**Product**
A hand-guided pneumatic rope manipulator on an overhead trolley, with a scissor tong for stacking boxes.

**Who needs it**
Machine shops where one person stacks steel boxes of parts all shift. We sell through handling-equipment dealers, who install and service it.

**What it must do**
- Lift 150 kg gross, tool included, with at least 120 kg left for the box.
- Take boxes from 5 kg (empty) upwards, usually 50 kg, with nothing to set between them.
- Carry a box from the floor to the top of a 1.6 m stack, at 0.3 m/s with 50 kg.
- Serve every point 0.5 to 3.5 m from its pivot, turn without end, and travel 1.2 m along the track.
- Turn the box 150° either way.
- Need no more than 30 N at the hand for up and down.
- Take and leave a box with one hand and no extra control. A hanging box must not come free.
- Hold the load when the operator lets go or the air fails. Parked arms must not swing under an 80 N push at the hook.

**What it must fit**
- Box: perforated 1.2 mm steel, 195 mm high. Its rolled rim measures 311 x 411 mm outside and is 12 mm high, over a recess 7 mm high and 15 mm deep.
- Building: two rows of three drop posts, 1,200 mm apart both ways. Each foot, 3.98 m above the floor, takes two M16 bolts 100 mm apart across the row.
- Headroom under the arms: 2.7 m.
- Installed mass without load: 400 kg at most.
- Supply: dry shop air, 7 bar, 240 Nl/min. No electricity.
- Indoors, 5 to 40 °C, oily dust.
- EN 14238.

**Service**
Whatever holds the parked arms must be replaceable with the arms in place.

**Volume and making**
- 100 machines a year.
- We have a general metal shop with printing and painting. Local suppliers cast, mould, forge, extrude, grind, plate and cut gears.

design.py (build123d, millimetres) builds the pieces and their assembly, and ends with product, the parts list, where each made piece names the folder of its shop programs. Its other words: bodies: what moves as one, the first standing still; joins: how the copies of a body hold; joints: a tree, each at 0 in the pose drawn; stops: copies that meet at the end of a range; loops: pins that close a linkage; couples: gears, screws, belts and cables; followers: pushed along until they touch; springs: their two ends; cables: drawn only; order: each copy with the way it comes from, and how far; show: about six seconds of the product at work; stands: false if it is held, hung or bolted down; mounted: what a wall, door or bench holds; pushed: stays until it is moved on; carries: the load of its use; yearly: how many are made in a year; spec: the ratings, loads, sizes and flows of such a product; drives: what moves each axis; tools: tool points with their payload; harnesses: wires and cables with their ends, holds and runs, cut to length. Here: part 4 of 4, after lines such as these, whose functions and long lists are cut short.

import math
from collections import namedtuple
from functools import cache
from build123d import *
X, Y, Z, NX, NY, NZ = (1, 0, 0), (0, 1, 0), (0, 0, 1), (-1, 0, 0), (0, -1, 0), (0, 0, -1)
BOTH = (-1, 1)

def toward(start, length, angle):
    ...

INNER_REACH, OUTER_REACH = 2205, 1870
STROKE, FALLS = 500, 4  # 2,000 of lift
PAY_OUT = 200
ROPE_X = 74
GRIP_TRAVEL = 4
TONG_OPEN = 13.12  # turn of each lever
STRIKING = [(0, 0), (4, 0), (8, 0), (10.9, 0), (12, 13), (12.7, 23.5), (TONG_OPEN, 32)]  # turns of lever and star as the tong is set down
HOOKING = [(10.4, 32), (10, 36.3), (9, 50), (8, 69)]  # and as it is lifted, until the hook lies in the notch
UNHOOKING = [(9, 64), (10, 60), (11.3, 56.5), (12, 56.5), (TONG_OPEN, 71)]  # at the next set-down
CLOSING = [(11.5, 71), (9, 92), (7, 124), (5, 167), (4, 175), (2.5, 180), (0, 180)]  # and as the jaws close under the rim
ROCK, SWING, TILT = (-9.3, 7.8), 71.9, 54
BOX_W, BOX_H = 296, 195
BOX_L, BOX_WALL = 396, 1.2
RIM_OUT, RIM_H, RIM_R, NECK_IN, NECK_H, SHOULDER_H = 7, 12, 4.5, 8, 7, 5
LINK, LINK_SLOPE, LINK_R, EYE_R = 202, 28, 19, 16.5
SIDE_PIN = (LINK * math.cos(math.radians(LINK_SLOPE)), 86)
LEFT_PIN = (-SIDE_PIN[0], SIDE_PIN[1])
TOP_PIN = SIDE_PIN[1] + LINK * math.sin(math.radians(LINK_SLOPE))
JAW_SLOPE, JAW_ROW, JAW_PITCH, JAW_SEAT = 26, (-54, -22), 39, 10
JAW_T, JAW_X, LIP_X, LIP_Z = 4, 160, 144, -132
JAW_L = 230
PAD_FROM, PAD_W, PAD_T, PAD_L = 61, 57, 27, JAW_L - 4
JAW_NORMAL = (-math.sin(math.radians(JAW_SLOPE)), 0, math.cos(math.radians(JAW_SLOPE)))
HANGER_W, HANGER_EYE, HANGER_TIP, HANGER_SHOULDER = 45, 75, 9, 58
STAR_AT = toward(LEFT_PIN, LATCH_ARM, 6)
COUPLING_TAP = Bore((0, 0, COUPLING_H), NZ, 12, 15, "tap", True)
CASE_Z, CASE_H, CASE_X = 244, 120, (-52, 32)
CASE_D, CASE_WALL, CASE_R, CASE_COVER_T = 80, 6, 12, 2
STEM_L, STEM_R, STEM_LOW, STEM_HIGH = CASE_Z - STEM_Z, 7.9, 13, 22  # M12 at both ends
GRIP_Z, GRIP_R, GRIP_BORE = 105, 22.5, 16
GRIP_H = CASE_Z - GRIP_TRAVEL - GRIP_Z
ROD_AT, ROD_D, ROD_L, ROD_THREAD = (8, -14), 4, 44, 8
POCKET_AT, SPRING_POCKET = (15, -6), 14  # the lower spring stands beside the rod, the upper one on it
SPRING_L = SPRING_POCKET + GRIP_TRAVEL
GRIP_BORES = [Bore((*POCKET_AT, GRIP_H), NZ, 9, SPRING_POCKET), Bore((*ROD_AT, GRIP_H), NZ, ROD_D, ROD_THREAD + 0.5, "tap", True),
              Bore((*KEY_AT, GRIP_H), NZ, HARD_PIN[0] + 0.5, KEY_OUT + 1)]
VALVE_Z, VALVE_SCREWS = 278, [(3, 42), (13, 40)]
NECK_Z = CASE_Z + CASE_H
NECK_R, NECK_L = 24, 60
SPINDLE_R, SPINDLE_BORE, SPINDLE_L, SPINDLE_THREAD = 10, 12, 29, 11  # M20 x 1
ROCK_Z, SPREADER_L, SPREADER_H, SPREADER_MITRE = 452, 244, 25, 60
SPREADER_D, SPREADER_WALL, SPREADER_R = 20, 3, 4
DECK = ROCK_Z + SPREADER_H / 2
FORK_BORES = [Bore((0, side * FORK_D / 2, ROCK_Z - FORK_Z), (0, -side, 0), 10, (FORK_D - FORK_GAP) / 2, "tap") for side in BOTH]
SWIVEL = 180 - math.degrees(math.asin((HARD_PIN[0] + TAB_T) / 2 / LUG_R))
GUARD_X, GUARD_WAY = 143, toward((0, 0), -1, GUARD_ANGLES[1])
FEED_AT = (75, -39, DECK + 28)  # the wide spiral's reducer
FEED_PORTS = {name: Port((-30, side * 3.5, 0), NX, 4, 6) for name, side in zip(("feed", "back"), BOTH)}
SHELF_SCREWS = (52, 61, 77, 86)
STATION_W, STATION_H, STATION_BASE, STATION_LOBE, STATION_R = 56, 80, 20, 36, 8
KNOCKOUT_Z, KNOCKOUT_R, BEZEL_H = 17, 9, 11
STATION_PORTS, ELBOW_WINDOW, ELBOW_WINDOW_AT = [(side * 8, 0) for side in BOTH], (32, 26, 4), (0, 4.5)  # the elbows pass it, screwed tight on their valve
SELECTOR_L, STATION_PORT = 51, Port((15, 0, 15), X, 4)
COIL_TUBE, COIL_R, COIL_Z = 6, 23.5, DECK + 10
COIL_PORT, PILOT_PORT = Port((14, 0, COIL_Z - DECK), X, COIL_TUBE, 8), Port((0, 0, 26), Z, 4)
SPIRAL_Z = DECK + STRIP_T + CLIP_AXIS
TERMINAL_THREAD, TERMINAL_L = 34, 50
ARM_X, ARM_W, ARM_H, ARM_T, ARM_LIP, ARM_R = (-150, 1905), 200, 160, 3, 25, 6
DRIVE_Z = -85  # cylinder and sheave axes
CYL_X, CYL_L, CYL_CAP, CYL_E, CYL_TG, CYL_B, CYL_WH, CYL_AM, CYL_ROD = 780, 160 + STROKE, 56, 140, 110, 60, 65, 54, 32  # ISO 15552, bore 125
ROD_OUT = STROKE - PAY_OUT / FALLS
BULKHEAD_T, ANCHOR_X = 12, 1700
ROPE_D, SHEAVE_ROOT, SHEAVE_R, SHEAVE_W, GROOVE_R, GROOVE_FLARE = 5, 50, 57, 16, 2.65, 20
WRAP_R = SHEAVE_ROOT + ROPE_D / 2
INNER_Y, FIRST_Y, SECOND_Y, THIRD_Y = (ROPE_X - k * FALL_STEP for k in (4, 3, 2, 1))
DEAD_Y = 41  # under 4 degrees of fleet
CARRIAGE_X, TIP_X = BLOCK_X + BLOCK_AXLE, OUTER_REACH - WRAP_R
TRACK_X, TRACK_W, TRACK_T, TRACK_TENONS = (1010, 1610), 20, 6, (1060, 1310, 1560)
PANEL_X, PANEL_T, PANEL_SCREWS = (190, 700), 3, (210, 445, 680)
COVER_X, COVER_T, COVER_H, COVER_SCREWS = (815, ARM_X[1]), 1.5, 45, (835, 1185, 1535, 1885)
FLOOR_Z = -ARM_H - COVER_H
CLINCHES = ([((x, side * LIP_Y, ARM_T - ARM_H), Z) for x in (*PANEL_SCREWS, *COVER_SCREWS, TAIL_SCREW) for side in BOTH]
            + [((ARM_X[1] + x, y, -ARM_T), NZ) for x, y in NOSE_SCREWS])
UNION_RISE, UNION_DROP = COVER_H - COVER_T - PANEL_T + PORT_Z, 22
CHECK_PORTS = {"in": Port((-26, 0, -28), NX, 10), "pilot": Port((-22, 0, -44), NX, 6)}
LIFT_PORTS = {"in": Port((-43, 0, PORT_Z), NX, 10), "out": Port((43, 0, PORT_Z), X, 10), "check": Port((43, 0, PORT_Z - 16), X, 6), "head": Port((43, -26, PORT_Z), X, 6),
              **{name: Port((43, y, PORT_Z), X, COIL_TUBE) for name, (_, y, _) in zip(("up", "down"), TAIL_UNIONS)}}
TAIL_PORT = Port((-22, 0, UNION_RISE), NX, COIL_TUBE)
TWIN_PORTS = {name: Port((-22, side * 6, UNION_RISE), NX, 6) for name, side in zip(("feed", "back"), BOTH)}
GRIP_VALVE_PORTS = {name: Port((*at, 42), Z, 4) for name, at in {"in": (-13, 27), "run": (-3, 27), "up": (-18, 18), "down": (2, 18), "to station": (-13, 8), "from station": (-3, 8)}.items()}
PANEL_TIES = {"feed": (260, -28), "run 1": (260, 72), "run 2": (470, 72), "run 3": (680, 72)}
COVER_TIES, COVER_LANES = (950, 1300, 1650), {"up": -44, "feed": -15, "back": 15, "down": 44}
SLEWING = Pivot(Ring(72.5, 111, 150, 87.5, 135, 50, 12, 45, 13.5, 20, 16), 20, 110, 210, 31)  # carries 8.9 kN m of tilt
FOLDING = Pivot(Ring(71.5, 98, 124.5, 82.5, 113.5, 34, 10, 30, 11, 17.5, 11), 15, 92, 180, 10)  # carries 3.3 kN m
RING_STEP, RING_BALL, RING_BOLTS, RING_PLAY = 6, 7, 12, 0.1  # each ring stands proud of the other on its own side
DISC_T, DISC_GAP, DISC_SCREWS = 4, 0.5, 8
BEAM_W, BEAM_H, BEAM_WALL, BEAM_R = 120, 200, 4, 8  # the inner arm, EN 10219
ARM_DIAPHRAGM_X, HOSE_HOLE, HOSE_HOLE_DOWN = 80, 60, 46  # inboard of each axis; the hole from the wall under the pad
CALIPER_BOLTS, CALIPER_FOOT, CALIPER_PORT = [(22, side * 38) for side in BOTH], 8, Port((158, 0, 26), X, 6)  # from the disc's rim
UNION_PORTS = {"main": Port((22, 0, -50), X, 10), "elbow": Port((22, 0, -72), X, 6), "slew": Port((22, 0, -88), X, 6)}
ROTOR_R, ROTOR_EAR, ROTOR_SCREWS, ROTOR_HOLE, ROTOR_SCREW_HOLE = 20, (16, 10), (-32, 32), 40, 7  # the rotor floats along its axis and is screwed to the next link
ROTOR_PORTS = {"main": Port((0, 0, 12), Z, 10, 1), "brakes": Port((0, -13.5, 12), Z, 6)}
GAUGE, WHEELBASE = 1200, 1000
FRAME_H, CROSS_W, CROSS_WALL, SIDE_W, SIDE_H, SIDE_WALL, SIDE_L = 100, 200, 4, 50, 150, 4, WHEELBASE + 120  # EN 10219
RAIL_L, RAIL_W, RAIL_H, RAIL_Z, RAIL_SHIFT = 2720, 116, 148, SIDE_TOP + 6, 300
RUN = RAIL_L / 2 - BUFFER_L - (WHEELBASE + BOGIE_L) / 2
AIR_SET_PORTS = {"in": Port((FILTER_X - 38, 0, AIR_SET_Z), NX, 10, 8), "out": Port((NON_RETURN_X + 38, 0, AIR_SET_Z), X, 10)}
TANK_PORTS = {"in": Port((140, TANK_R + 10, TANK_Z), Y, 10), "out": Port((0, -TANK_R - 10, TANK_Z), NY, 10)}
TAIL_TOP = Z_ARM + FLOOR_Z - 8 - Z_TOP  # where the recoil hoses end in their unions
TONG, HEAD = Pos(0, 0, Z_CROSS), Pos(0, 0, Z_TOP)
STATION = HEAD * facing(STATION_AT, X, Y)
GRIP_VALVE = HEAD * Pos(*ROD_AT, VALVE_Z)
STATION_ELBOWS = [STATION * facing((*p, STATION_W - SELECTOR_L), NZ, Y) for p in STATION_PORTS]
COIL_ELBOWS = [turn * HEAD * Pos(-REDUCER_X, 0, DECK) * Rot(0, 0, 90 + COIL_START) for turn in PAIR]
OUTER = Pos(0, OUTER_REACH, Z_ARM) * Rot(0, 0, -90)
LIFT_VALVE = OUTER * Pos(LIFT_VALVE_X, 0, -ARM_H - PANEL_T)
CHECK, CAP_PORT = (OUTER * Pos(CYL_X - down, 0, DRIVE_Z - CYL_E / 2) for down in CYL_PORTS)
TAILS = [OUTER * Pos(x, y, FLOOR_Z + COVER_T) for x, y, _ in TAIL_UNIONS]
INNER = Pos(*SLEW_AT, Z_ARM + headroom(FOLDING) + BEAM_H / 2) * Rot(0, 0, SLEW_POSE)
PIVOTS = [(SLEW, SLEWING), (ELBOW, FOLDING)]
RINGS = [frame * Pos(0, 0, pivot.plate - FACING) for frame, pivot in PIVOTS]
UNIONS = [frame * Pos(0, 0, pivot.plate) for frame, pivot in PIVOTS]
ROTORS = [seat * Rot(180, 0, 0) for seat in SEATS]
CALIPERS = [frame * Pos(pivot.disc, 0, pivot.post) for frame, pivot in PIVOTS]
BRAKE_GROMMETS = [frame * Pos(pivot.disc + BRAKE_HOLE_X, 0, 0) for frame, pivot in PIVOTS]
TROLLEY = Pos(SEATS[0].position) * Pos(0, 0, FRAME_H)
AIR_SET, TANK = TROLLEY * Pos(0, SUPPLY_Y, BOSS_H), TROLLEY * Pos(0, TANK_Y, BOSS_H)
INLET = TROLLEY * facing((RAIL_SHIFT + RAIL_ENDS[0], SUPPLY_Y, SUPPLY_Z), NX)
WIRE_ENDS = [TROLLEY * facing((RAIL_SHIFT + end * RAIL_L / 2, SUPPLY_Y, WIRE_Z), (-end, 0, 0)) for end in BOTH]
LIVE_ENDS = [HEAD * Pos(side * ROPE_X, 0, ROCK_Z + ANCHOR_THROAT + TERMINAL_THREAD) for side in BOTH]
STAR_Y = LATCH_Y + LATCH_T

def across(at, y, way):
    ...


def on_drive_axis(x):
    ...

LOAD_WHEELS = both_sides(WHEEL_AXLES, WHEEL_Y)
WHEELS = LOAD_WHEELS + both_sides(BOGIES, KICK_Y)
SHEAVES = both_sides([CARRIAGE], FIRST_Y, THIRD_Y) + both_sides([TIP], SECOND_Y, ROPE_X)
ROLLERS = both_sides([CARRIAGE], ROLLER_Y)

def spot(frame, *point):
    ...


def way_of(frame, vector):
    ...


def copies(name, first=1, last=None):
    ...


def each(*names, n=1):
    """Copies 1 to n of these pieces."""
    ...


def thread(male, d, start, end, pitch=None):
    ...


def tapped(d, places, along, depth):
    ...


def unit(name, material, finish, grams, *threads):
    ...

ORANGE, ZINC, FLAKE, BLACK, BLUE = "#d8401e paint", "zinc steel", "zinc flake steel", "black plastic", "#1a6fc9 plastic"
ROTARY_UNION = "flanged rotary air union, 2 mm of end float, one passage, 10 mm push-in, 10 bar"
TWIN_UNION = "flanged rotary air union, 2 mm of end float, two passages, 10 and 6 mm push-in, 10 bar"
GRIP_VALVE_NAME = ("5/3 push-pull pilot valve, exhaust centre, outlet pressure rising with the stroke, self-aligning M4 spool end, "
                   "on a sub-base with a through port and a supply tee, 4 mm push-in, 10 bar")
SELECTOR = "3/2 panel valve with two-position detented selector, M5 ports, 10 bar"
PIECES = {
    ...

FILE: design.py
    "Reservoir": unit("air reservoir 6 litres with drain cock, 11 bar, EN 286", "steel", "blue paint", 3600),
    "Union rotor": unit(ROTARY_UNION, "aluminium", "anodised aluminium", 200, *tapped(6, [(x, 0, 0) for x in ROTOR_SCREWS], NZ, ROTOR_EAR[1])),
    "Union housing": unit(ROTARY_UNION, "aluminium", "anodised aluminium", 340),
    "Twin union rotor": unit(TWIN_UNION, "aluminium", "anodised aluminium", 200, *tapped(6, [(x, 0, 0) for x in ROTOR_SCREWS], NZ, ROTOR_EAR[1])),
    "Twin union housing": unit(TWIN_UNION, "aluminium", "anodised aluminium", 500),
    "Brake caliper": unit("floating lever disc brake caliper, spring-applied, released at 5 bar, 2000 N of braking force", "aluminium", "anodised aluminium", 2200),
    "Supply union": unit("push-in bulkhead union 10 mm, M18 x 1", "brass", "nickel", 50, thread(True, 18, 0, -UNION_DROP, 1)),
    "Coil union": unit("push-in bulkhead elbow 6 mm, M14 x 1", "brass", "nickel", 30, thread(True, 14, 0, -UNION_DROP, 1)),
    "Feed union": unit("bulkhead elbow M20 x 1 for 12 mm twin hose, to two 6 mm push-in", "brass", "nickel", 70, thread(True, 20, 0, -UNION_DROP, 1)),
    **{f"{name} union nut": unit(f"panel nut M{d} x 1", "brass", "nickel", grams, thread(False, d, 0, 4, 1)) for name, d, grams in (("Supply", 18, 5), ("Coil", 14, 3), ("Feed", 20, 6))},
    "Coil elbow": unit("push-in reducing elbow 6 to 4 mm on an M5 stud", "PBT", "#27456e plastic", 8, thread(True, 5, 0, -3)),
    "Station elbow": unit("tall moulded swivel elbow, M5 stud to 4 mm push-in, 10 bar", "PBT", BLACK, 6, thread(True, 5, 0, -3)),
    "Feed reducer": unit("reducer from 12 mm twin hose to two 4 mm push-in, with mounting foot", "PBT", BLACK, 22, *tapped(4, [(x - FEED_AT[0], 0, 10) for x in SHELF_SCREWS], NZ, 7)),
    "Grip valve": unit(GRIP_VALVE_NAME, "aluminium", "anodised aluminium", 130,
                       *tapped(3, [(x - ROD_AT[0], CASE_WALL - CASE_D / 2 - ROD_AT[1], z + CASE_Z - VALVE_Z) for x, z in VALVE_SCREWS], Y, 8)),
    "Grip spool": unit(GRIP_VALVE_NAME, "stainless steel", "stainless steel", 13, thread(False, ROD_D, 0, ROD_THREAD + 2)),
    "Selector valve": unit(SELECTOR, "aluminium", "anodised aluminium", 80, thread(True, 16, 0, BEZEL_H, 1), *tapped(5, [(*p, -SELECTOR_L) for p in STATION_PORTS], Z, 5)),
    "Selector knob": unit(SELECTOR, "PA6", BLACK, 5),
    "Selector bezel": unit("bezel ring nut M16 x 1", "brass", "chrome", 10, thread(False, 16, 0, BEZEL_H, 1)),
    "Pilot coil": {**unit("recoil air hose PA12 6 x 4, coil 53, 7.5 m, 10 bar", "PA12", BLUE, 120), "flexible": True},
    "Feed spiral": {**unit("recoil twin air hose PA12, two 5 x 3 tubes in a 12 x 10 sheath, coil 230, 6 m, 10 bar", "PA12", BLUE, 365), "flexible": True},
    "Supply spiral": {**unit("recoil air hose PA12 10 x 8, coil 100, 3.3 m, 10 bar", "PA12", BLACK, 95), "flexible": True},
    "Container": {**unit("perforated steel stacking box 400 x 300 x 200", "galvanised steel", ZINC, 4600), "prop": True},
}
PIECES["Load stem"]["threads"] = [thread(True, 12, -3, -STEM_LOW), thread(True, 12, STEM_L + 3, STEM_L + STEM_HIGH)]
PIECES["Coupling"]["threads"] = tapped(12, [COUPLING_TAP.at], NZ, COUPLING_TAP.depth)
PIECES["Push rod"]["threads"] = [thread(True, ROD_D, 0, ROD_THREAD), thread(True, ROD_D, ROD_L - ROD_THREAD, ROD_L)]
PIECES["Swivel fork"]["threads"] = [thread(True, 2 * SPINDLE_R, -SPINDLE_L, SPINDLE_THREAD - SPINDLE_L)] + [t for b in FORK_BORES for t in tapped(b.d, [b.at], b.along, b.depth)]
PIECES["Grip"]["threads"] = tapped(ROD_D, [GRIP_BORES[1].at], NZ, GRIP_BORES[1].depth)


def ring_set(name, race):
    """A race of a slewing ring, and its screws."""
    first = 1 + RING_BOLTS * (race == "outer")
    return [f"{name} ring {race}-1", *copies(f"{name} ring screw", first, first + RING_BOLTS - 1)]


def batch(k, count, *names):
    """The copies of these pieces that belong to the k-th of several like sets."""
    return [copy for name in names for copy in copies(name, count * (k - 1) + 1, count * k)]


def pin_set(k):
    return [f"Pivot screw-{k}" if k < 4 else "Top pivot screw-1", f"Pivot washer-{k}", f"Pivot nut-{k}", *copies("Thrust washer", 2 * k - 1, 2 * k)]


def jaw_set(k):
    return [f"Jaw-{k}", f"Landing pad-{k}", *copies("Pad bolt", 4 * k - 3, 4 * k)] + [c for name in ("Jaw bracket", "Jaw bolt", "Jaw nut") for c in copies(name, 2 * k - 1, 2 * k)]


BODIES = {
    "runway": each("Rail", n=2),
    "trolley": each("Cross beam", "Slew seat", "Union rotor", "Deck grommet", "Air set", "Reservoir") + each("Side beam", "Cross diaphragm", "Cross cheek", "Slew disc", "Rotor screw", "Guide roller", "Stud sleeve", "Stud nut", n=2)
    + each("Tube plug", "Bogie pin", "Wheel plate", n=4) + each("Weld boss", "Deck bolt", n=6) + each("Pin spacer", "Wheel axle", "Disc screw", n=8)
    + each("Side spacer", n=len(LOAD_WHEELS)) + each("Wheel bearing inner", "Circlip", n=len(WHEELS)) + ring_set("Slew", "outer"),
    **{f"wheel {k}": [f"Wheel-{k}", f"Wheel bearing outer-{k}"] for k in range(1, len(WHEELS) + 1)},
    "inner arm": each("Inner arm", "Slew pad", "Elbow pad", "Union housing", "Twin union housing") + each("Slew cheek", "Elbow cheek", "Caliper post", "Brake caliper", "Arm plug", "Arm grommet", n=2)
    + each("Arm diaphragm", "Diaphragm grommet", n=2) + each("Caliper bolt", n=4) + each("Union screw", n=6) + copies("Weld boss", 7, 8) + ring_set("Slew", "inner") + ring_set("Elbow", "inner"),
    "outer arm": each("Outer arm", "Elbow seat", "Twin union rotor", "Cylinder bulkhead", "Anchor bulkhead", "Cylinder barrel", "Tip axle", "Middle spacer", "Check valve", "Cylinder breather",
                      "Valve panel", "Lift valve", "Drive cover", "Nose cover", "Tail cover", "Feed union", "Feed union nut")
    + each("Arm cheek", "Elbow disc", "Carriage track", "Rope guide", "Coil union", "Coil union nut", "Keeper nut", n=2) + each("Cylinder bolt", "End cover screw", "Guide screw", "Unit screw", n=4)
    + each("Panel screw", n=14) + batch(2, 2, "Rope terminal", "Terminal nut", "Rope keeper", "Rotor screw") + copies("Side spacer", 17, 18) + copies("Short spacer", 7, 8) + copies("Circlip", 27, 28)
    + copies("Sheave bearing inner", 5, 8) + each("Clinch nut", n=len(CLINCHES)) + batch(2, DISC_SCREWS, "Disc screw") + ring_set("Elbow", "outer"),
    "carriage": each("Cylinder rod", "Rod coupler", "Carriage block", "Carriage axle") + each("Short spacer", n=6) + copies("Circlip", 25, 26)
    + each("Sheave bearing inner", n=4) + copies("Sheave bearing inner", 9, 10) + each("Rod nut", "Rope keeper", n=2),
    **{f"sheave {k}": [f"Sheave-{k}", f"Sheave bearing outer-{k}"] for k in range(1, 9)},
    **{f"roller {k}": [f"Sheave bearing outer-{8 + k}"] for k in (1, 2)},
    "spreader": each("Spreader", "Grommet", "Snap bush", "Stop tab", "Hose bracket", "Bracket grommet", "Feed reducer", "Feed spiral") + each("Strip screw", "Reducer screw", n=4) + copies("Rope terminal", 5, 6)
    + each("Coil elbow", "Pilot coil", "Clip strip", "Nut bar", "Hose guard", "Hose clip", "Clip screw", "Clip nut", "Rope fork", "Terminal jam nut", "Anchor bolt", "Anchor nut", n=2),
    "fork": each("Swivel fork", "Thrust bearing balls", "Thrust bearing shaft washer", "Swivel locknut") + each("Trunnion screw", "Trunnion nut", n=2),
    "head": each("Valve box", "Neck", "Swivel bush", "Thrust bearing housing washer", "Stop lug", "Stop pin", "Grip valve", "Station bracket", "Station base", "Station lid", "Legend plate",
                 "Selector valve", "Selector bezel", "Grip pin", "Load stem", "Stem nut", "Coupling", "Lock pin", "Coupling bolt", "Coupling nut")
    + each("Box cover", "Valve screw", "Centring spring", "Bracket screw", "Station screw", "Station nut", "Station elbow", n=2) + each("Lid screw", "Neck screw", "Box breather", n=4) + each("Box screw", n=8),
    "grip": each("Grip", "Push rod", "Grip spool"),
    "knob": each("Selector knob"),
    "hanger": each("Hanger plate", n=2) + ["Swing bush-1"],
    "left link": each("Latch link", "Latch plate", "Star pivot", "Star nut", "Star wave washer") + ["Pivot bush-1", "Pivot bush-7"] + pin_set(1) + pin_set(4),
    "right link": ["Link-1", "Pivot bush-4", "Pivot bush-8"] + pin_set(2),
    "rear lever": each("Rear lever", "Stop plate", "Latch catch") + each("Stop screw", "Stop washer", "Stop nut", "Catch pin", n=2) + ["Pivot bush-2", "Pivot bush-6"] + pin_set(3) + jaw_set(2),
    "front lever": ["Front lever-1", "Pivot bush-3", "Pivot bush-5"] + jaw_set(1),
    "star": each("Latch star", "Star bush"),
    "container": each("Container"),
}

JOINS = (
    [[a, b, "weld"] for a, others in {  # MAG fillet welds, but the cheeks are welded through to their pads and seats, and the cross diaphragms through slots, dressed flush; TIG on the hose guards
        "Cross beam-1": ["Slew seat-1", *each("Side beam", "Cross diaphragm", "Cross cheek", n=2), *each("Weld boss", n=6)], "Slew seat-1": each("Cross cheek", n=2),
        "Inner arm-1": each("Slew pad", "Elbow pad") + each("Arm diaphragm", "Slew cheek", "Elbow cheek", "Caliper post", n=2) + copies("Weld boss", 7, 8),
        "Slew pad-1": each("Slew cheek", n=2), "Elbow pad-1": each("Elbow cheek", n=2), "Elbow seat-1": each("Arm cheek", n=2),
        "Outer arm-1": ["Elbow seat-1", "Cylinder bulkhead-1", "Anchor bulkhead-1", *each("Arm cheek", "Carriage track", n=2)],
        "Spreader-1": each("Stop tab", "Hose bracket"), "Neck-1": ["Stop lug-1"], "Clip strip-1": ["Hose guard-1"], "Clip strip-2": ["Hose guard-2"],
        "Latch link-1": ["Latch plate-1"], "Rear lever-1": ["Latch catch-1"], "Jaw-1": copies("Jaw bracket", 1, 2), "Jaw-2": copies("Jaw bracket", 3, 4)}.items() for b in others]
    + [[f"Pivot bush-{k + 1}", f"{plate}-1", "press"] for k, plate in enumerate(("Latch link", "Rear lever", "Front lever", "Link", "Front lever", "Rear lever", "Latch link", "Link"))]
    + [[f"{name} bearing outer-{k}", f"{name}-{k}", how] for name, places in (("Wheel", WHEELS), ("Sheave", SHEAVES)) for k in range(1, len(places) + 1) for how in ("press", "snap")]
    + [[nut, "Outer arm-1", "press"] for nut in each("Clinch nut", n=len(CLINCHES))]
    + [[f"Tube plug-{k}", f"Side beam-{(k + 1) // 2}", "press"] for k in range(1, 5)]
    + [join for k in (1, 2) for join in ([f"Arm plug-{k}", "Inner arm-1", "press"], [f"Arm grommet-{k}", "Inner arm-1", "snap"], ["Swing bush-1", f"Hanger plate-{k}", "press"])]
    + [[a, b, "press"] for a, b in (("Swivel bush-1", "Neck-1"), ("Stop pin-1", "Stop lug-1"), ("Grip pin-1", "Valve box-1"), ("Star bush-1", "Latch star-1"),
                                    ("Catch pin-1", "Latch catch-1"), ("Catch pin-2", "Latch catch-1"), ("Lock pin-1", "Coupling-1"))]
    + [[f"Circlip-{2 * k + end}", shaft, "snap"] for k, shaft in enumerate(each("Wheel axle", n=8) + each("Bogie pin", n=4) + each("Carriage axle", "Tip axle")) for end in (1, 2)]
    # The thrust washers are loose: the hanging load presses one under the neck's roof and the other on the locknut
    + [["Thrust bearing housing washer-1", "Neck-1", "rests"], ["Thrust bearing shaft washer-1", "Swivel locknut-1", "rests"]]
    + [[a, b, "snap"] for a, b in (("Grommet-1", "Spreader-1"), ("Snap bush-1", "Spreader-1"), ("Bracket grommet-1", "Hose bracket-1"), ("Deck grommet-1", "Cross beam-1"))]
    + [[f"Diaphragm grommet-{k}", f"Arm diaphragm-{k}", "snap"] for k in (1, 2)]
    + [["Legend plate-1", "Station lid-1", "glue"]]
)


def joint(name, kind, on, moves, at, axis, span=None, **more):
    return {"name": name, "type": kind, "on": on, "moves": moves, "at": at, "axis": list(axis), **({"range": list(span)} if span else {}), **more}


def tong_at(turn):
    """With each lever turned so far open: the turn of each link, and how far the top pin has sunk toward the crossing."""
    span, rise = toward((0, 0), math.hypot(*SIDE_PIN), math.degrees(math.atan2(SIDE_PIN[1], SIDE_PIN[0])) - turn)
    return LINK_SLOPE - math.degrees(math.acos(span / LINK)), TOP_PIN - rise - math.sqrt(LINK ** 2 - span ** 2)


def set_down(turn):
    """How far the ropes are paid out when the landing pads lie on the container's rim and the levers are turned so far."""
    slope = math.radians(JAW_SLOPE - turn)
    pad = JAW_ROW[0] * JAW_NORMAL[0] + JAW_ROW[1] * JAW_NORMAL[2] - JAW_SEAT - JAW_T - PAD_T
    rim = (pad - RIM_R - (BOX_W / 2 + RIM_OUT + 0.5 - RIM_R) * math.sin(slope)) / math.cos(slope) + RIM_R
    return tong_at(turn)[1] + rim - LIP_Z - RIM_H - 0.3


def opened(turn, star):
    return {"tong": 2 * turn, "star": star, "left link": tong_at(turn)[0], "rock": 0, "swing": 0}


LINK_OPEN = tong_at(TONG_OPEN)[0]
JOINTS = [
    joint("travel", "slide", "runway", "trolley", spot(TROLLEY), X, (RAIL_SHIFT - RUN, RAIL_SHIFT + RUN), holds_by="hand"),
    *[joint(f"wheel {k}", "hinge", "trolley", f"wheel {k}", spot(place), Y) for k, place in enumerate(WHEELS, 1)],
    joint("slew", "hinge", "trolley", "inner arm", spot(RINGS[0], 0, 0, SLEWING.ring.high / 2), Z),
    joint("elbow", "hinge", "inner arm", "outer arm", spot(RINGS[1], 0, 0, FOLDING.ring.high / 2), Z),
    joint("piston", "slide", "outer arm", "carriage", spot(on_drive_axis(CYL_X)), NY, (-ROD_OUT, STROKE - ROD_OUT)),
    *[joint(f"sheave {k}", "hinge", "carriage" if k < 5 else "outer arm", f"sheave {k}", spot(place), X) for k, place in enumerate(SHEAVES, 1)],
    *[joint(f"roller {k}", "hinge", "carriage", f"roller {k}", spot(place), X) for k, place in enumerate(ROLLERS, 1)],
    joint("lift", "cord", "outer arm", "spreader", spot(OUTER, OUTER_REACH, -ROPE_X, FLOOR_Z), NZ, (PAY_OUT - FALLS * STROKE, PAY_OUT)),  # two ropes carry it, and it can sway on them
    joint("rock", "hinge", "spreader", "fork", spot(HEAD, 0, 0, ROCK_Z), Y, ROCK, holds_by="load"),
    joint("swivel", "hinge", "fork", "head", spot(HEAD, 0, 0, NECK_Z + NECK_L), Z, (-SWIVEL, SWIVEL)),
    joint("grip", "slide", "head", "grip", spot(HEAD, 0, 0, GRIP_Z + GRIP_H / 2), Z, (-GRIP_TRAVEL, GRIP_TRAVEL)),
    joint("selector", "hinge", "head", "knob", spot(STATION, 0, 0, STATION_W), X, (0, 90), holds_by=["Selector knob-1", "Selector valve-1"]),
    joint("swing", "hinge", "head", "hanger", spot(HEAD, 0, 0, HANGER_EYE), Y, (-SWING, SWING), holds_by="load"),
    joint("left link", "hinge", "hanger", "left link", spot(HEAD), Y, (-TILT, TILT), holds_by="load"),
    joint("right link", "hinge", "left link", "right link", spot(HEAD), NY, (0, 2 * LINK_OPEN)),
    joint("left pin", "hinge", "left link", "rear lever", spot(across(LEFT_PIN, 0, Y)), NY, (0, LINK_OPEN + TONG_OPEN)),
    joint("tong", "hinge", "rear lever", "front lever", spot(TONG), Y, (0, 2 * TONG_OPEN), holds_by="load"),
    joint("star", "hinge", "left link", "star", spot(across(STAR_AT, STAR_Y, Y)), NY, holds_by=["Star wave washer-1", "Latch star-1"]),
    joint("container", "slide", "hanger", "container", [0, 0, BOX_H], NZ, (-set_down(TONG_OPEN), FALLS * STROKE - PAY_OUT), loose=True, after=opened(*STRIKING[-1])),
]


def rope(k, side):
    """From the anchor, twice round the carriage and over the tip to the spreader."""
    def on(body, x, y, z, way):
        return [body, spot(OUTER, x, side * y, DRIVE_Z + z), way_of(OUTER, way)]

    def wrap(body, x, y, start, end, step):
        return [on(body, x + u, y, v, (-v * step / 45 / WRAP_R, 0, u * step / 45 / WRAP_R)) for u, v in (toward((0, 0), WRAP_R, a) for a in range(start, end + step, step))]

    return {"d": ROPE_D, "finish": "blackened steel", "through": [
        on("outer arm", ANCHOR_X - TERMINAL_L, DEAD_Y, -WRAP_R, NX), *wrap("carriage", CARRIAGE_X, FIRST_Y, 270, 90, -45), *wrap("outer arm", TIP_X, SECOND_Y, 90, -90, -45),
        *wrap("carriage", CARRIAGE_X, THIRD_Y, 270, 90, -45), *wrap("outer arm", TIP_X, ROPE_X, 90, 0, -45),
        on("outer arm", OUTER_REACH, ROPE_X, FLOOR_Z - DRIVE_Z, NZ), ["spreader", spot(LIVE_ENDS[k], 0, 0, TERMINAL_L), list(NZ)]]}


def put(what, way=None, travel=40, **more):
    return {"put": [what] if isinstance(what, str) else what, **({"from": list(way), "travel": travel} if way else {}), **more}


def group(name, *steps):
    return {"group": name, "steps": list(steps)}


def bearing_in(name, k, way):
    return group(f"{name.lower()} {k}", put(f"{name}-{k}"), put([f"{name} bearing outer-{k}", f"{name} bearing inner-{k}"], way))


def wheels_on(first, *spacers):
    """Steps that put a spacer, a wheel and a circlip on each end of some axles."""
    return [step for k, (spacer_copy, way) in enumerate(zip(spacers, (NY, Y) * 4), first)
            for step in (put(spacer_copy, way, 50), bearing_in("Wheel", k, way), put(f"@wheel {k}", way), put(f"Circlip-{k}", way, 15))]


def from_arm_ends(name):
    """Steps that put a piece into each open end of the inner arm."""
    return [put(f"{name}-{k}", way_of(frame, NX), pivot.tail + ARM_DIAPHRAGM_X + 20) for k, (frame, pivot) in enumerate(PIVOTS, 1)]


def pivot_on_arm(k, name, union, way):
    """Steps that put a rotary union, a slewing ring and a grommet on the inner arm."""
    return [put(each(f"{union} housing", f"{union} rotor"), way, 120), put(batch(k, 3, "Union screw"), way), put(each(f"{name} ring inner", f"{name} ring outer"), way, 120),
            put(ring_set(name, "inner")[1:], way, 70), put(f"Arm grommet-{k}", way)]


def pivot_closed(k, name, way):
    """Two of the outer race's screws go in through the inner arm; the caliper's bolts are tightened with the arm slewed aside."""
    caliper = CALIPERS[k - 1]
    return [put(ring_set(name, "outer")[1:], tuple(-v for v in way), BEAM_H + 100), put(batch(k, 2, "Rotor screw"), way, 180), put(f"Brake caliper-{k}", way_of(caliper, X), 35),
            *[put(bolt, path=[way_of(caliper, (0, 0, 20)), way_of(caliper, (0, side * 300, 0))]) for bolt, side in zip(batch(k, 2, "Caliper bolt"), BOTH)]]


def pinned(k):
    return [put(f"Thrust washer-{2 * k}", Y, 20), put(f"Pivot screw-{k}", Y), put(f"Thrust washer-{2 * k - 1}", NY), put(f"Pivot washer-{k}", NY), put(f"Pivot nut-{k}", NY)]


def jaw_on(k, side):
    up, out = (side * JAW_NORMAL[0], 0, JAW_NORMAL[2]), (-side * JAW_NORMAL[0], 0, -JAW_NORMAL[2])
    return [group(f"jaw {k}", put(f"Jaw-{k}"), put(copies("Jaw bracket", 2 * k - 1, 2 * k), up), put(f"Landing pad-{k}", Y, JAW_L + 10), put(copies("Pad bolt", 4 * k - 3, 4 * k), up)),
            put(f"@jaw {k}", out), put(copies("Jaw bolt", 2 * k - 1, 2 * k), NY), put(copies("Jaw nut", 2 * k - 1, 2 * k), Y)]


SIDES_X = ((1, NX), (2, X))

ORDER = [  # The terminals come swaged on their ropes, which are reeved before the keepers go in and led through guides and coils; they are put alone
    group("trolley", put("Cross beam-1"), put("Cross diaphragm-1", NY, GAUGE / 2), put("Cross diaphragm-2", Y, GAUGE / 2),
          put("Side beam-1", NY), put("Side beam-2", Y), put("Slew seat-1", NZ), put(each("Cross cheek", n=2) + each("Weld boss", n=6), Z, 110),
          put(each("Guide roller", n=2), Z), put(each("Stud sleeve", n=2), NZ, SIDE_H), put(each("Stud nut", n=2), NZ, SIDE_H),
          *[step for k in range(1, 5) for step in (group(f"bogie {k}", put(f"Wheel plate-{k}"), put(batch(k, 2, "Wheel axle"), Y, 60), *wheels_on(4 * k - 3, *batch(k, 4, "Side spacer"))),
                                                   put(f"@bogie {k}", Z, 90))],
          put(each("Bogie pin", n=4), Y, 90), *wheels_on(len(LOAD_WHEELS) + 1, *each("Pin spacer", n=8)),
          put(["Tube plug-1", "Tube plug-3"], NX), put(["Tube plug-2", "Tube plug-4"], X), put(each("Slew disc", n=2), NZ), put(each("Disc screw", n=DISC_SCREWS), NZ),
          put(each("Air set", "Reservoir", "Deck grommet"), Z), put(each("Deck bolt", n=6), Z, 15)),
    put("@trolley"),
    put(each("Rail", n=2), X, 1800),
    *[put([f"Hanger nut-{k}", f"Hanger nut-{k + 3}"], X, RAIL_L) for k in (1, 2, 3)],
    put(each("Rail hanger", n=6), Z), put(each("Hanger bolt", n=12), Z),
    *[step for k, (plate, way) in enumerate((("Rail end plate-1", NX), ("Rail end plate-2", X), ("Wire end plate-1", NX), ("Wire end plate-2", X)), 1)
      for step in (group(f"end stop {k}", put(plate), put(f"Buffer-{k}", (-way[0], 0, 0)), put(f"Buffer nut-{k}", way)),
                   put(f"@end stop {k}", way), put(copies("End plate screw", 4 * k - 3, 4 * k), way))],
    put("Supply union-1", NX), put("Supply union nut-1", X),
    put("Rope terminal-1", X), put("Rope terminal-2", NX), put("Terminal nut-1", NX), put("Terminal nut-2", X), put("Supply spiral-1", in_place="threaded"),

    group("inner arm", put("Inner arm-1"), *from_arm_ends("Arm diaphragm"), put(each("Slew pad") + each("Caliper post", n=2), Z), put(each("Elbow pad") + copies("Weld boss", 7, 8), NZ),
          put(each("Slew cheek", n=2), NZ, BEAM_H), put(each("Elbow cheek", n=2), Z, BEAM_H), *from_arm_ends("Diaphragm grommet"),
          *pivot_on_arm(1, "Slew", "Union", Z), *pivot_on_arm(2, "Elbow", "Twin union", NZ)),
    put("@inner arm", NZ, 60), *pivot_closed(1, "Slew", Z),

    group("outer arm", put("Outer arm-1"), put(copies("Clinch nut", 1, 16), Z), put(copies("Clinch nut", 17, 18), NZ), put(each("Arm cheek", n=2), Z, 140), put("Elbow seat-1", Z),
          put(each("Cylinder bulkhead", "Anchor bulkhead"), NZ, 180), *[put(f"Carriage track-{k}", path=[[-10 * way[0], 0, 0], [0, 0, -80]]) for k, way in SIDES_X],
          put(each("Cylinder barrel", "Cylinder rod"), path=[[0, ROD_OUT + 140, 0], [0, 0, -200]]), put(each("Cylinder bolt", n=4), NY),
          put("Rod nut-1", NY, 60), put("Rod coupler-1", path=[[0, -50, 0], [0, 0, -130]]), put("Rod nut-2", NY, 60),
          group("carriage", put("Carriage block-1"), put("Carriage axle-1", X, 150),
                *[step for k, way in SIDES_X for step in (
                    put(f"Short spacer-{k}", way, 70), bearing_in("Sheave", k, way), put(f"@sheave {k}", way, 70), put(f"Short spacer-{k + 2}", way, 70),
                    bearing_in("Sheave", k + 2, way), put(f"@sheave {k + 2}", way), put(f"Short spacer-{k + 4}", way),
                    put([f"Sheave bearing outer-{k + 8}", f"Sheave bearing inner-{k + 8}"], way), put(f"Circlip-{k + len(WHEELS)}", way, 10))]),
          put("@carriage", path=[[0, CARRIAGE_X - TRACK_X[1] - 26, 0], [0, 0, -160]]),
          put(copies("Rope terminal", 3, 4), Y), put(copies("Terminal nut", 3, 4), NY),
          group("tip stack", put("Middle spacer-1"),  # stacked on a short slave pin, which the axle pushes out
                *[step for k, way in SIDES_X for step in (bearing_in("Sheave", k + 4, way), put(f"@sheave {k + 4}", way), put(f"Short spacer-{k + 6}", way),
                                                          bearing_in("Sheave", k + 6, way), put(f"@sheave {k + 6}", way), put(f"Side spacer-{k + len(LOAD_WHEELS)}", way))]),
          put("@tip stack", NY, 160), put("Tip axle-1", X, 220), put("Circlip-27", NX, 10), put("Circlip-28", X, 10),
          *[step for k, way in SIDES_X for step in (put(f"Rope keeper-{k}", way, 80), put(f"Rope keeper-{k + 2}", path=[[-15 * way[0], 0, 0], [0, -60, 0]]), put(f"Keeper nut-{k}", way))],
          put(each("Check valve", "Cylinder breather"), NZ),
          group("valve panel", put("Valve panel-1"), put("Lift valve-1", NZ), put(each("Unit screw", n=4), Z)),
          put("@valve panel", NZ), put(each("Panel screw", n=6), NZ),
          group("drive cover", put("Drive cover-1"), put(each("Rope guide", n=2), NZ), put(each("Guide screw", n=4) + each("Coil union", n=2) + ["Feed union-1"], Z),
                put(each("Coil union nut", n=2) + ["Feed union nut-1"], NZ)),
          put("@drive cover", NZ), put(copies("Panel screw", 7, 14), NZ), put("Nose cover-1", Z), put(each("End cover screw", n=2), Z),
          put("Tail cover-1", NZ), put(copies("End cover screw", 3, 4), NZ), put(each("Elbow disc", n=2), Z), put(batch(2, DISC_SCREWS, "Disc screw"), Z)),
    put("@outer arm", NZ, 70), *pivot_closed(2, "Elbow", NZ), put("Arm plug-1", way_of(INNER, NX)), put("Arm plug-2", way_of(INNER, X)),

    group("head", put("Valve box-1"), put("Grip pin-1", NZ),
          group("stem", put("Load stem-1"), put("Coupling-1", NZ), put("Lock pin-1", X), put("Grip-1", Z, 170), put("Push rod-1", Z), put("Centring spring-1", Z, 60)), put("@stem", NZ),
          put("Stem nut-1", path=[[0, 0, 25], [-80, 0, 0]]), put(each("Box breather", n=4), NZ), put("Centring spring-2", path=[[0, 0, 35], [-80, 0, 0]]),
          put(each("Grip valve", "Grip spool"), path=[[0, 0, 12], [70, 0, 0]]), put(each("Valve screw", n=2), NY),
          group("swivel", put("Neck-1"), put("Stop lug-1", X), put(each("Stop pin", "Swivel bush"), Z), put("Swivel fork-1", Z),
                put(each("Thrust bearing housing washer", "Thrust bearing balls", "Thrust bearing shaft washer"), NZ, NECK_L), put("Swivel locknut-1", NZ, NECK_L)),
          put("@swivel", Z), put(each("Neck screw", n=4), Z),  # the valve's tubes are plugged in through the box's roof, and the neck is lowered over them
          group("station", put("Station bracket-1"), put("Station base-1", X), put(each("Station screw", n=2), X), put(each("Station nut", n=2), NX),
                group("lid", put("Station lid-1"), group("selector", put("Selector valve-1"), put(each("Station elbow", n=2), NX)), put("@selector", NX, 80),
                      put(each("Selector bezel", "Legend plate"), X), put("Selector knob-1", X)),
                put("@lid", X, 60), put(each("Lid screw", n=4), X, 60)),
          put("@station", NY), put(each("Bracket screw", n=2), NY, 15)),
    group("spreader", put("Spreader-1"), put("Stop tab-1", NZ), put("Hose bracket-1", Z), put("Grommet-1", Z), put("Bracket grommet-1", X, 10),
          put("Snap bush-1", NZ), put("Nut bar-1", X), put("Nut bar-2", NX),
          *[step for k, way in ((1, X), (2, NX)) for step in (group(f"guard {k}", put(f"Clip strip-{k}"), put(f"Hose guard-{k}", (way[0] * GUARD_WAY[0], 0, GUARD_WAY[1]), 70),
                                                                    put(f"Hose clip-{k}", Z), put(f"Clip nut-{k}", Y), put(f"Clip screw-{k}", Z)), put(f"@guard {k}", way))],
          put(each("Strip screw", n=4) + each("Coil elbow", "Rope fork", n=2), Z), put(each("Anchor bolt", n=2), NY, 50), put(each("Anchor nut", n=2), Y),
          put("Feed reducer-1", NY), put(each("Reducer screw", n=4), Z),
          *[step for k in (1, 2) for step in (group(f"rope end {k}", put(f"Rope terminal-{k + 4}"), put(f"Terminal jam nut-{k}", NZ)), put(f"@rope end {k}", Z))],
          put("@head", NZ), put("Trunnion screw-1", NY), put("Trunnion screw-2", Y), put("Trunnion nut-1", NY), put("Trunnion nut-2", Y)),
    put("@spreader", NZ), put(each("Pilot coil", n=2) + ["Feed spiral-1"], in_place="threaded"),
    put("Box cover-1", NX), put(copies("Box screw", 1, 4), NX), put("Box cover-2", X), put(copies("Box screw", 5, 8), X),

    group("tong",
          put("Rear lever-1"), put("Latch catch-1", Y), put(each("Catch pin", n=2), Y), put(["Pivot bush-2", "Pivot bush-6", "Stop plate-1"], NY), put(each("Stop screw", n=2), NY),
          put(each("Stop washer", n=2), Y, 12), put(each("Stop nut", n=2), Y, 12),
          group("front lever", put("Front lever-1"), put(["Pivot bush-3", "Pivot bush-5"], Y)), put("@front lever", NY), *pinned(3),
          group("right link", put("Link-1"), put(["Pivot bush-4", "Pivot bush-8"], NY)), put("@right link", Y), *pinned(2),
          group("left link", put("Latch link-1"), put("Latch plate-1", Y), put(["Pivot bush-1", "Pivot bush-7"], Y),
                group("star", put("Latch star-1"), put("Star bush-1", Y), put("Star pivot-1", Y), put("Star wave washer-1", NY)), put("@star", Y), put("Star nut-1", NY)),
          put("@left link", Z, 60), *pinned(1),
          put("Thrust washer-7", NY), put("Hanger plate-1", NY), put("Top pivot screw-1", NY, 60), put("Thrust washer-8", Y), put("Hanger plate-2", Y), put("Pivot washer-4", Y), put("Pivot nut-4", Y),
          put("Swing bush-1", Y), *jaw_on(1, 1), *jaw_on(2, -1)),
    put("@tong", NZ), put("Coupling bolt-1", NY), put("Coupling nut-1", Y),
    put("Container-1", NY, BOX_L),
]


def plug(copy, frame, port, **more):
    return {"on": copy, "by": "fitting", "at": spot(frame, *port.at), "out": way_of(frame, port.out), **more}


def led(frame, *points):
    return [spot(frame, *p) for p in points]


def tubing(tube, colour, start="a", end="b"):
    return {"kind": f"PU hose {tube}x{ {4: 2.5, 6: 4, 10: 7, 12: 8}[tube]} {colour}", "d": tube, "from": start, "to": end}


def air_line(name, after, tube, start, end, *route, colour="blue"):
    """One hose; its route lists free lengths, points and holds in turn."""
    holds = {f"h{k}": item for k, item in enumerate(route) if isinstance(item, dict)}
    run = [f"h{k}" if isinstance(item, dict) else item for k, item in enumerate(route)]
    return {"name": name, "after": after, "ends": {"a": start, "b": end}, "holds": holds, "runs": [["a", *run, "b"]], "cables": [tubing(tube, colour)]}


def lift_valve(port, **more):
    return plug("Lift valve-1", LIFT_VALVE, LIFT_PORTS[port], **more)


def panel_tie(name, tube=6):
    return {"tie": "Valve panel-1", "at": spot(OUTER, *PANEL_TIES[name], -ARM_H - PANEL_T - tube / 2 - 0.2), "along": way_of(OUTER, X)}


def along_cover(lane):
    """The ties of a 6 mm hose on the drive cover's floor, and the lengths between them."""
    first, second, third = ({"tie": "Drive cover-1", "at": spot(OUTER, x, COVER_LANES[lane], FLOOR_Z + COVER_T + 3.2), "along": way_of(OUTER, X)} for x in COVER_TIES)
    return [first, COVER_TIES[1] - COVER_TIES[0], second, COVER_TIES[2] - COVER_TIES[1], third]


def brake_line(k, name, length, *points):
    """From the twin union along the inside of the inner arm, and out through a grommet to a caliper."""
    grommet, after = BRAKE_GROMMETS[k - 1], f"Caliper bolt-{2 * k}"
    return air_line(f"{name} brake line", "Arm grommet-2", 6, plug("Twin union housing-1", UNIONS[1], UNION_PORTS[name.lower()]), plug(f"Brake caliper-{k}", CALIPERS[k - 1], CALIPER_PORT, after=after),
                    length, *points, {"by": f"Arm grommet-{k}", "at": spot(grommet, 0, 0, -BEAM_WALL / 2), "along": way_of(grommet, Z)}, PIVOTS[k - 1][1].post + 55)


PANEL_ON, COVER_DONE, COVER_ON, ARM_ON = "Panel screw-1", "Feed union nut-1", "Panel screw-14", "Caliper bolt-4"
HARNESSES = [
    air_line("Reservoir feed", "Deck bolt-1", 10, plug("Air set-1", AIR_SET, AIR_SET_PORTS["out"]), plug("Reservoir-1", TANK, TANK_PORTS["in"]), 240, *led(TROLLEY, (97, 385, 113))),
    air_line("Slew feed", "Caliper bolt-2", 10, plug("Reservoir-1", TANK, TANK_PORTS["out"]), plug("Union rotor-1", ROTORS[0], ROTOR_PORTS["main"]),
             240, *led(TROLLEY, (0, 32, 72), (0, 2, 10), (0, 0, -40))),
    air_line("Inner arm line", "Arm grommet-2", 10, plug("Union housing-1", UNIONS[0], UNION_PORTS["main"]), plug("Twin union housing-1", UNIONS[1], UNION_PORTS["main"]),
             2215, *led(INNER, (250, -25, 0), (550, -40, -90), (1800, -40, -90))),
    brake_line(1, "Slew", 1900, *led(INNER, (1850, 35, -80), (800, 30, -92), (480, 5, -30))),
    brake_line(2, "Elbow", 395, *led(INNER, (1950, 0, -35), (1845, 0, -55))),
    air_line("Valve feed", ARM_ON, 10, plug("Twin union rotor-1", ROTORS[1], ROTOR_PORTS["main"]), lift_valve("in"),
             350, *led(OUTER, (8, -3, -100), (60, -20, -168), (148, -28, -175)), panel_tie("feed", 10), 222),
    air_line("Cylinder line", PANEL_ON, 10, lift_valve("out"), plug("Check valve-1", CHECK, CHECK_PORTS["in"]), 164),
    air_line("Check valve pilot", PANEL_ON, 6, lift_valve("check"), plug("Check valve-1", CHECK, CHECK_PORTS["pilot"]), 168),
    air_line("Head feed", COVER_DONE, 6, lift_valve("head", after=COVER_ON), plug("Feed union-1", TAILS[2], TWIN_PORTS["feed"]), 390, *along_cover("feed"), 93),
    air_line("Run line", COVER_DONE, 6, plug("Twin union rotor-1", ROTORS[1], ROTOR_PORTS["brakes"], after=ARM_ON), plug("Feed union-1", TAILS[2], TWIN_PORTS["back"]),
             375, *led(OUTER, (-8, 12, -110), (60, 55, -168)), *[item for k in (1, 2, 3) for item in ({**panel_tie(f"run {k}"), "after": COVER_ON}, 211 if k < 3 else 282)],
             *led(OUTER, (800, 50, -176)), *along_cover("back"), 93),
    *[air_line(f"Pilot {way}", COVER_DONE, COIL_TUBE, lift_valve(way, after=COVER_ON), plug(f"Coil union-{k + 1}", TAILS[k], TAIL_PORT), 389, *along_cover(way), 200)
      for k, way in enumerate(("up", "down"))],
    *[air_line(f"Tube {name}", "Bracket screw-1", 4, plug("Grip valve-1", GRIP_VALVE, GRIP_VALVE_PORTS[name]), plug(f"Station elbow-{k + 1}", STATION_ELBOWS[k], STATION_PORT),
               length, *led(HEAD, *points), colour="black") for k, name, length, points in (
        (0, "from station", 210, [(4, -8, 370), (3, -22, 394), (0, -50, 408), (-24, -78, 402), (-35, -86, 378)]),
        (1, "to station", 185, [(-4, -8, 370), (-3, -22, 393), (-8, -42, 403), (-26, -63, 397), (-35, -70, 376)]))],
    {"name": "Swivel tubes", "after": "Trunnion nut-2",
     "ends": {**{name: plug("Feed reducer-1", HEAD * Pos(*FEED_AT), port) for name, port in FEED_PORTS.items()},
              **{f"coil{k + 1}": plug(f"Coil elbow-{k + 1}", COIL_ELBOWS[k], PILOT_PORT) for k in (0, 1)},
              **{name: plug("Grip valve-1", GRIP_VALVE, GRIP_VALVE_PORTS[name]) for name in ("in", "run", "up", "down")}},
     "holds": {"deck": {"by": "Grommet-1", "at": spot(HEAD, 0, 0, DECK - SPREADER_WALL / 2), "along": list(NZ)}, "neck": {"at": spot(HEAD, 0, 6, NECK_Z - 8), "along": list(NZ)}},
     "runs": [["feed", 190, *led(HEAD, (11, -41, 492.5), (-22, -37, 502), (-26, -16, 527), (-4, -2, 515)), "deck"],
              ["back", 165, *led(HEAD, (11, -37, 492.5), (-15, -32, 501), (-18, -17, 520), (-3, -3, 509)), "deck"],
              *[[f"coil{k}", 108, *led(HEAD, (side * 31, 1, 513), (side * 18, 3, 521), (side * 3, 2, 505)), "deck"] for k, side in enumerate(BOTH, 1)],
              ["deck", 109, "neck"], *[["neck", 38, name] for name in ("in", "run", "up", "down")]],
     "cables": [tubing(4, "blue", *ends) for ends in (("feed", "in"), ("back", "run"), ("coil1", "up"), ("coil2", "down"))]},
]


def landed(turn, star, **more):
    return {"move": {**opened(turn, star), "piston": set_down(turn) / FALLS, "container": -set_down(turn), **more}, "seconds": 0.1, "steady": True}


CARRY, CLEAR = 1050, 300  # lift with and without the container
SHOW = [
    {"move": {"grip": GRIP_TRAVEL}, "seconds": 0.2},
    {"move": {"piston": -CARRY / FALLS}, "seconds": 2.2},
    {"move": {"grip": 0}, "seconds": 0.1},
    {"move": {"travel": 720, "slew": -30, "elbow": 40, "swivel": 80}, "seconds": 2.5},
    {"move": {"grip": -GRIP_TRAVEL, "piston": 0}, "seconds": 2.2},
    *[landed(*turns) for turns in STRIKING],  # the pads land on the rim and the jaws open
    *[landed(*turns, grip=GRIP_TRAVEL) for turns in HOOKING],  # the star catches the hook
    {"move": {"piston": -CLEAR / FALLS, "container": CLEAR}, "seconds": 0.8},
    {**landed(*HOOKING[-1], grip=-GRIP_TRAVEL), "seconds": 0.8},
    *[landed(*turns) for turns in UNHOOKING],  # the next set-down frees the hook
    *[landed(*turns, grip=GRIP_TRAVEL) for turns in CLOSING],  # and the jaws take the container again
    {"move": {"piston": 0, "container": 0}, "seconds": 0.2},
    {"move": {"grip": 0, "selector": 90}, "seconds": 0.3},  # parked
]

product = {
    "name": "Pneumatic rope manipulator with scissor tong for containers",
    "yearly": 100,
    "pieces": PIECES,
    "bodies": BODIES,
    "joins": JOINS,
    "joints": JOINTS,
    "loops": [{"between": ["front lever", "right link"], "at": spot(across(SIDE_PIN, 0, Y)), "axis": list(Y)}],
    "stops": [{"joint": name, "at": at, "between": [a, b]} for name, at, a, b in (
        *[("travel", RAIL_SHIFT + end * RUN, f"Wheel plate-{k}", f"Buffer-{k}") for k, end in enumerate(2 * BOTH, 1)],
        ("piston", -ROD_OUT, "Cylinder rod-1", "Cylinder barrel-1"), ("piston", STROKE - ROD_OUT, "Cylinder rod-1", "Cylinder barrel-1"),
        ("rock", ROCK[0], "Stop pin-1", "Spreader-1"), ("rock", ROCK[1], "Swivel bush-1", "Stop tab-1"),
        ("swing", -SWING, "Hanger plate-1", "Coupling-1"), ("swing", SWING, "Hanger plate-1", "Coupling-1"),
        ("left link", -TILT, "Link-1", "Hanger plate-2"), ("left link", TILT, "Latch link-1", "Hanger plate-1"),
        ("swivel", -SWIVEL, "Stop pin-1", "Stop tab-1"), ("swivel", SWIVEL, "Stop pin-1", "Stop tab-1"),
        ("grip", -GRIP_TRAVEL, "Grip-1", "Coupling-1"), ("grip", GRIP_TRAVEL, "Grip-1", "Valve box-1"),
        ("tong", 0, "Front lever-1", "Stop plate-1"), ("tong", 2 * TONG_OPEN, "Latch link-1", "Stop plate-1"))],
    "couples": [{"follows": "lift", "drive": "piston", "ratio": FALLS, "cable": True}],
    "followers": [{"joint": "star", "between": ["Latch star-1", "Catch pin-2", "Catch pin-1"], "pushed": True}],
    "springs": [{"copy": "Centring spring-1", "from": ["grip", spot(HEAD, *POCKET_AT, CASE_Z - SPRING_L)], "to": ["head", spot(HEAD, *POCKET_AT, CASE_Z)]},
                {"copy": "Centring spring-2", "from": ["head", spot(HEAD, *ROD_AT, CASE_Z + CASE_WALL)], "to": ["grip", spot(HEAD, *ROD_AT, CASE_Z + CASE_WALL + SPRING_L)]},
                # The recoil hoses are pushed into a fitting at each end, and stretch and close up like springs
                *[{"copy": f"Pilot coil-{k}", "from": ["spreader", spot(HEAD, side * ROPE_X, 0, COIL_Z)], "to": ["outer arm", spot(HEAD, side * ROPE_X, 0, TAIL_TOP)]} for k, side in enumerate(BOTH, 1)],
                {"copy": "Feed spiral-1", "from": ["spreader", spot(HEAD, 0, 0, SPIRAL_Z)], "to": ["outer arm", spot(HEAD, 0, 0, TAIL_TOP)]},
                {"copy": "Supply spiral-1", "from": ["runway", spot(INLET, 0, 0, -UNION_DROP)], "to": ["trolley", spot(AIR_SET, *AIR_SET_PORTS["in"].at)]}],
    # No electrics. One supply: shop air, 7 bar, 240 Nl/min over a cycle: supply spiral - air set - reservoir - slew union - elbow union - lift valve.
    # Lift cylinder: lift valve - check valve. Both are shut unless the grip is held, so any load floats on the air that is shut in, and no weight has to be set.
    # The lifting throttle keeps the empty head below the speed at which the excess-flow valve shuts; the lowering throttle is in the check valve.
    # Head: one tube of the feed spiral supplies the selector. At "run" this feeds the grip valve, and by the spiral's other tube and the elbow union releases both spring brakes;
    # at "park" it vents them: the brakes close and the grip is dead.
    # Grip: raised, it pilots "up" through pilot coil 1; pressed, "down" through coil 2, which alone opens the check valve; let go, it vents both, and the load stands.
    # A cut pilot hose or a sagging supply so stops the load. If the supply is lost, the reservoir behind the non-return valve keeps the controls alive to set it down.
    # If the load is lost, the excess-flow valve shuts the cylinder's rear port, and the air behind the piston cushions the head's rise.
    "harnesses": HARNESSES,
    "cables": [*[rope(k, side) for k, side in enumerate(BOTH)],
               {"d": ROPE_D, "finish": "steel", "through": [["runway", spot(end, 0, 0, TERMINAL_L), list(X)] for end in WIRE_ENDS]}],
    "drives": [{"joint": "piston", "by": ["Cylinder barrel-1", "Cylinder rod-1"], "rated": 7200, "peak": 8030, "speed": 125, "brake": True}],  # no friction brake: the check valve traps the air
    "tools": [{"on": "Coupling-1", "at": spot(HEAD, 0, 0, HANGER_EYE), "payload_kg": 138}],  # 150 kg gross, less head and tong
    "order": ORDER,
    "show": SHOW,
    "stands": False,
    "mounted": each("Rail hanger", n=6),
    "carries": [{"on": each("Jaw", n=2), "newtons": 1354}],
    "spec": {"grams": 280000,
             "flows": [{"of": "air", "bar": 7, "in": spot(rotor, 0, 0, 8), "out": spot(union, 0, 0, UNION_PORTS["main"].at[2]), "bore": 6} for rotor, union in zip(ROTORS, UNIONS)]},
}
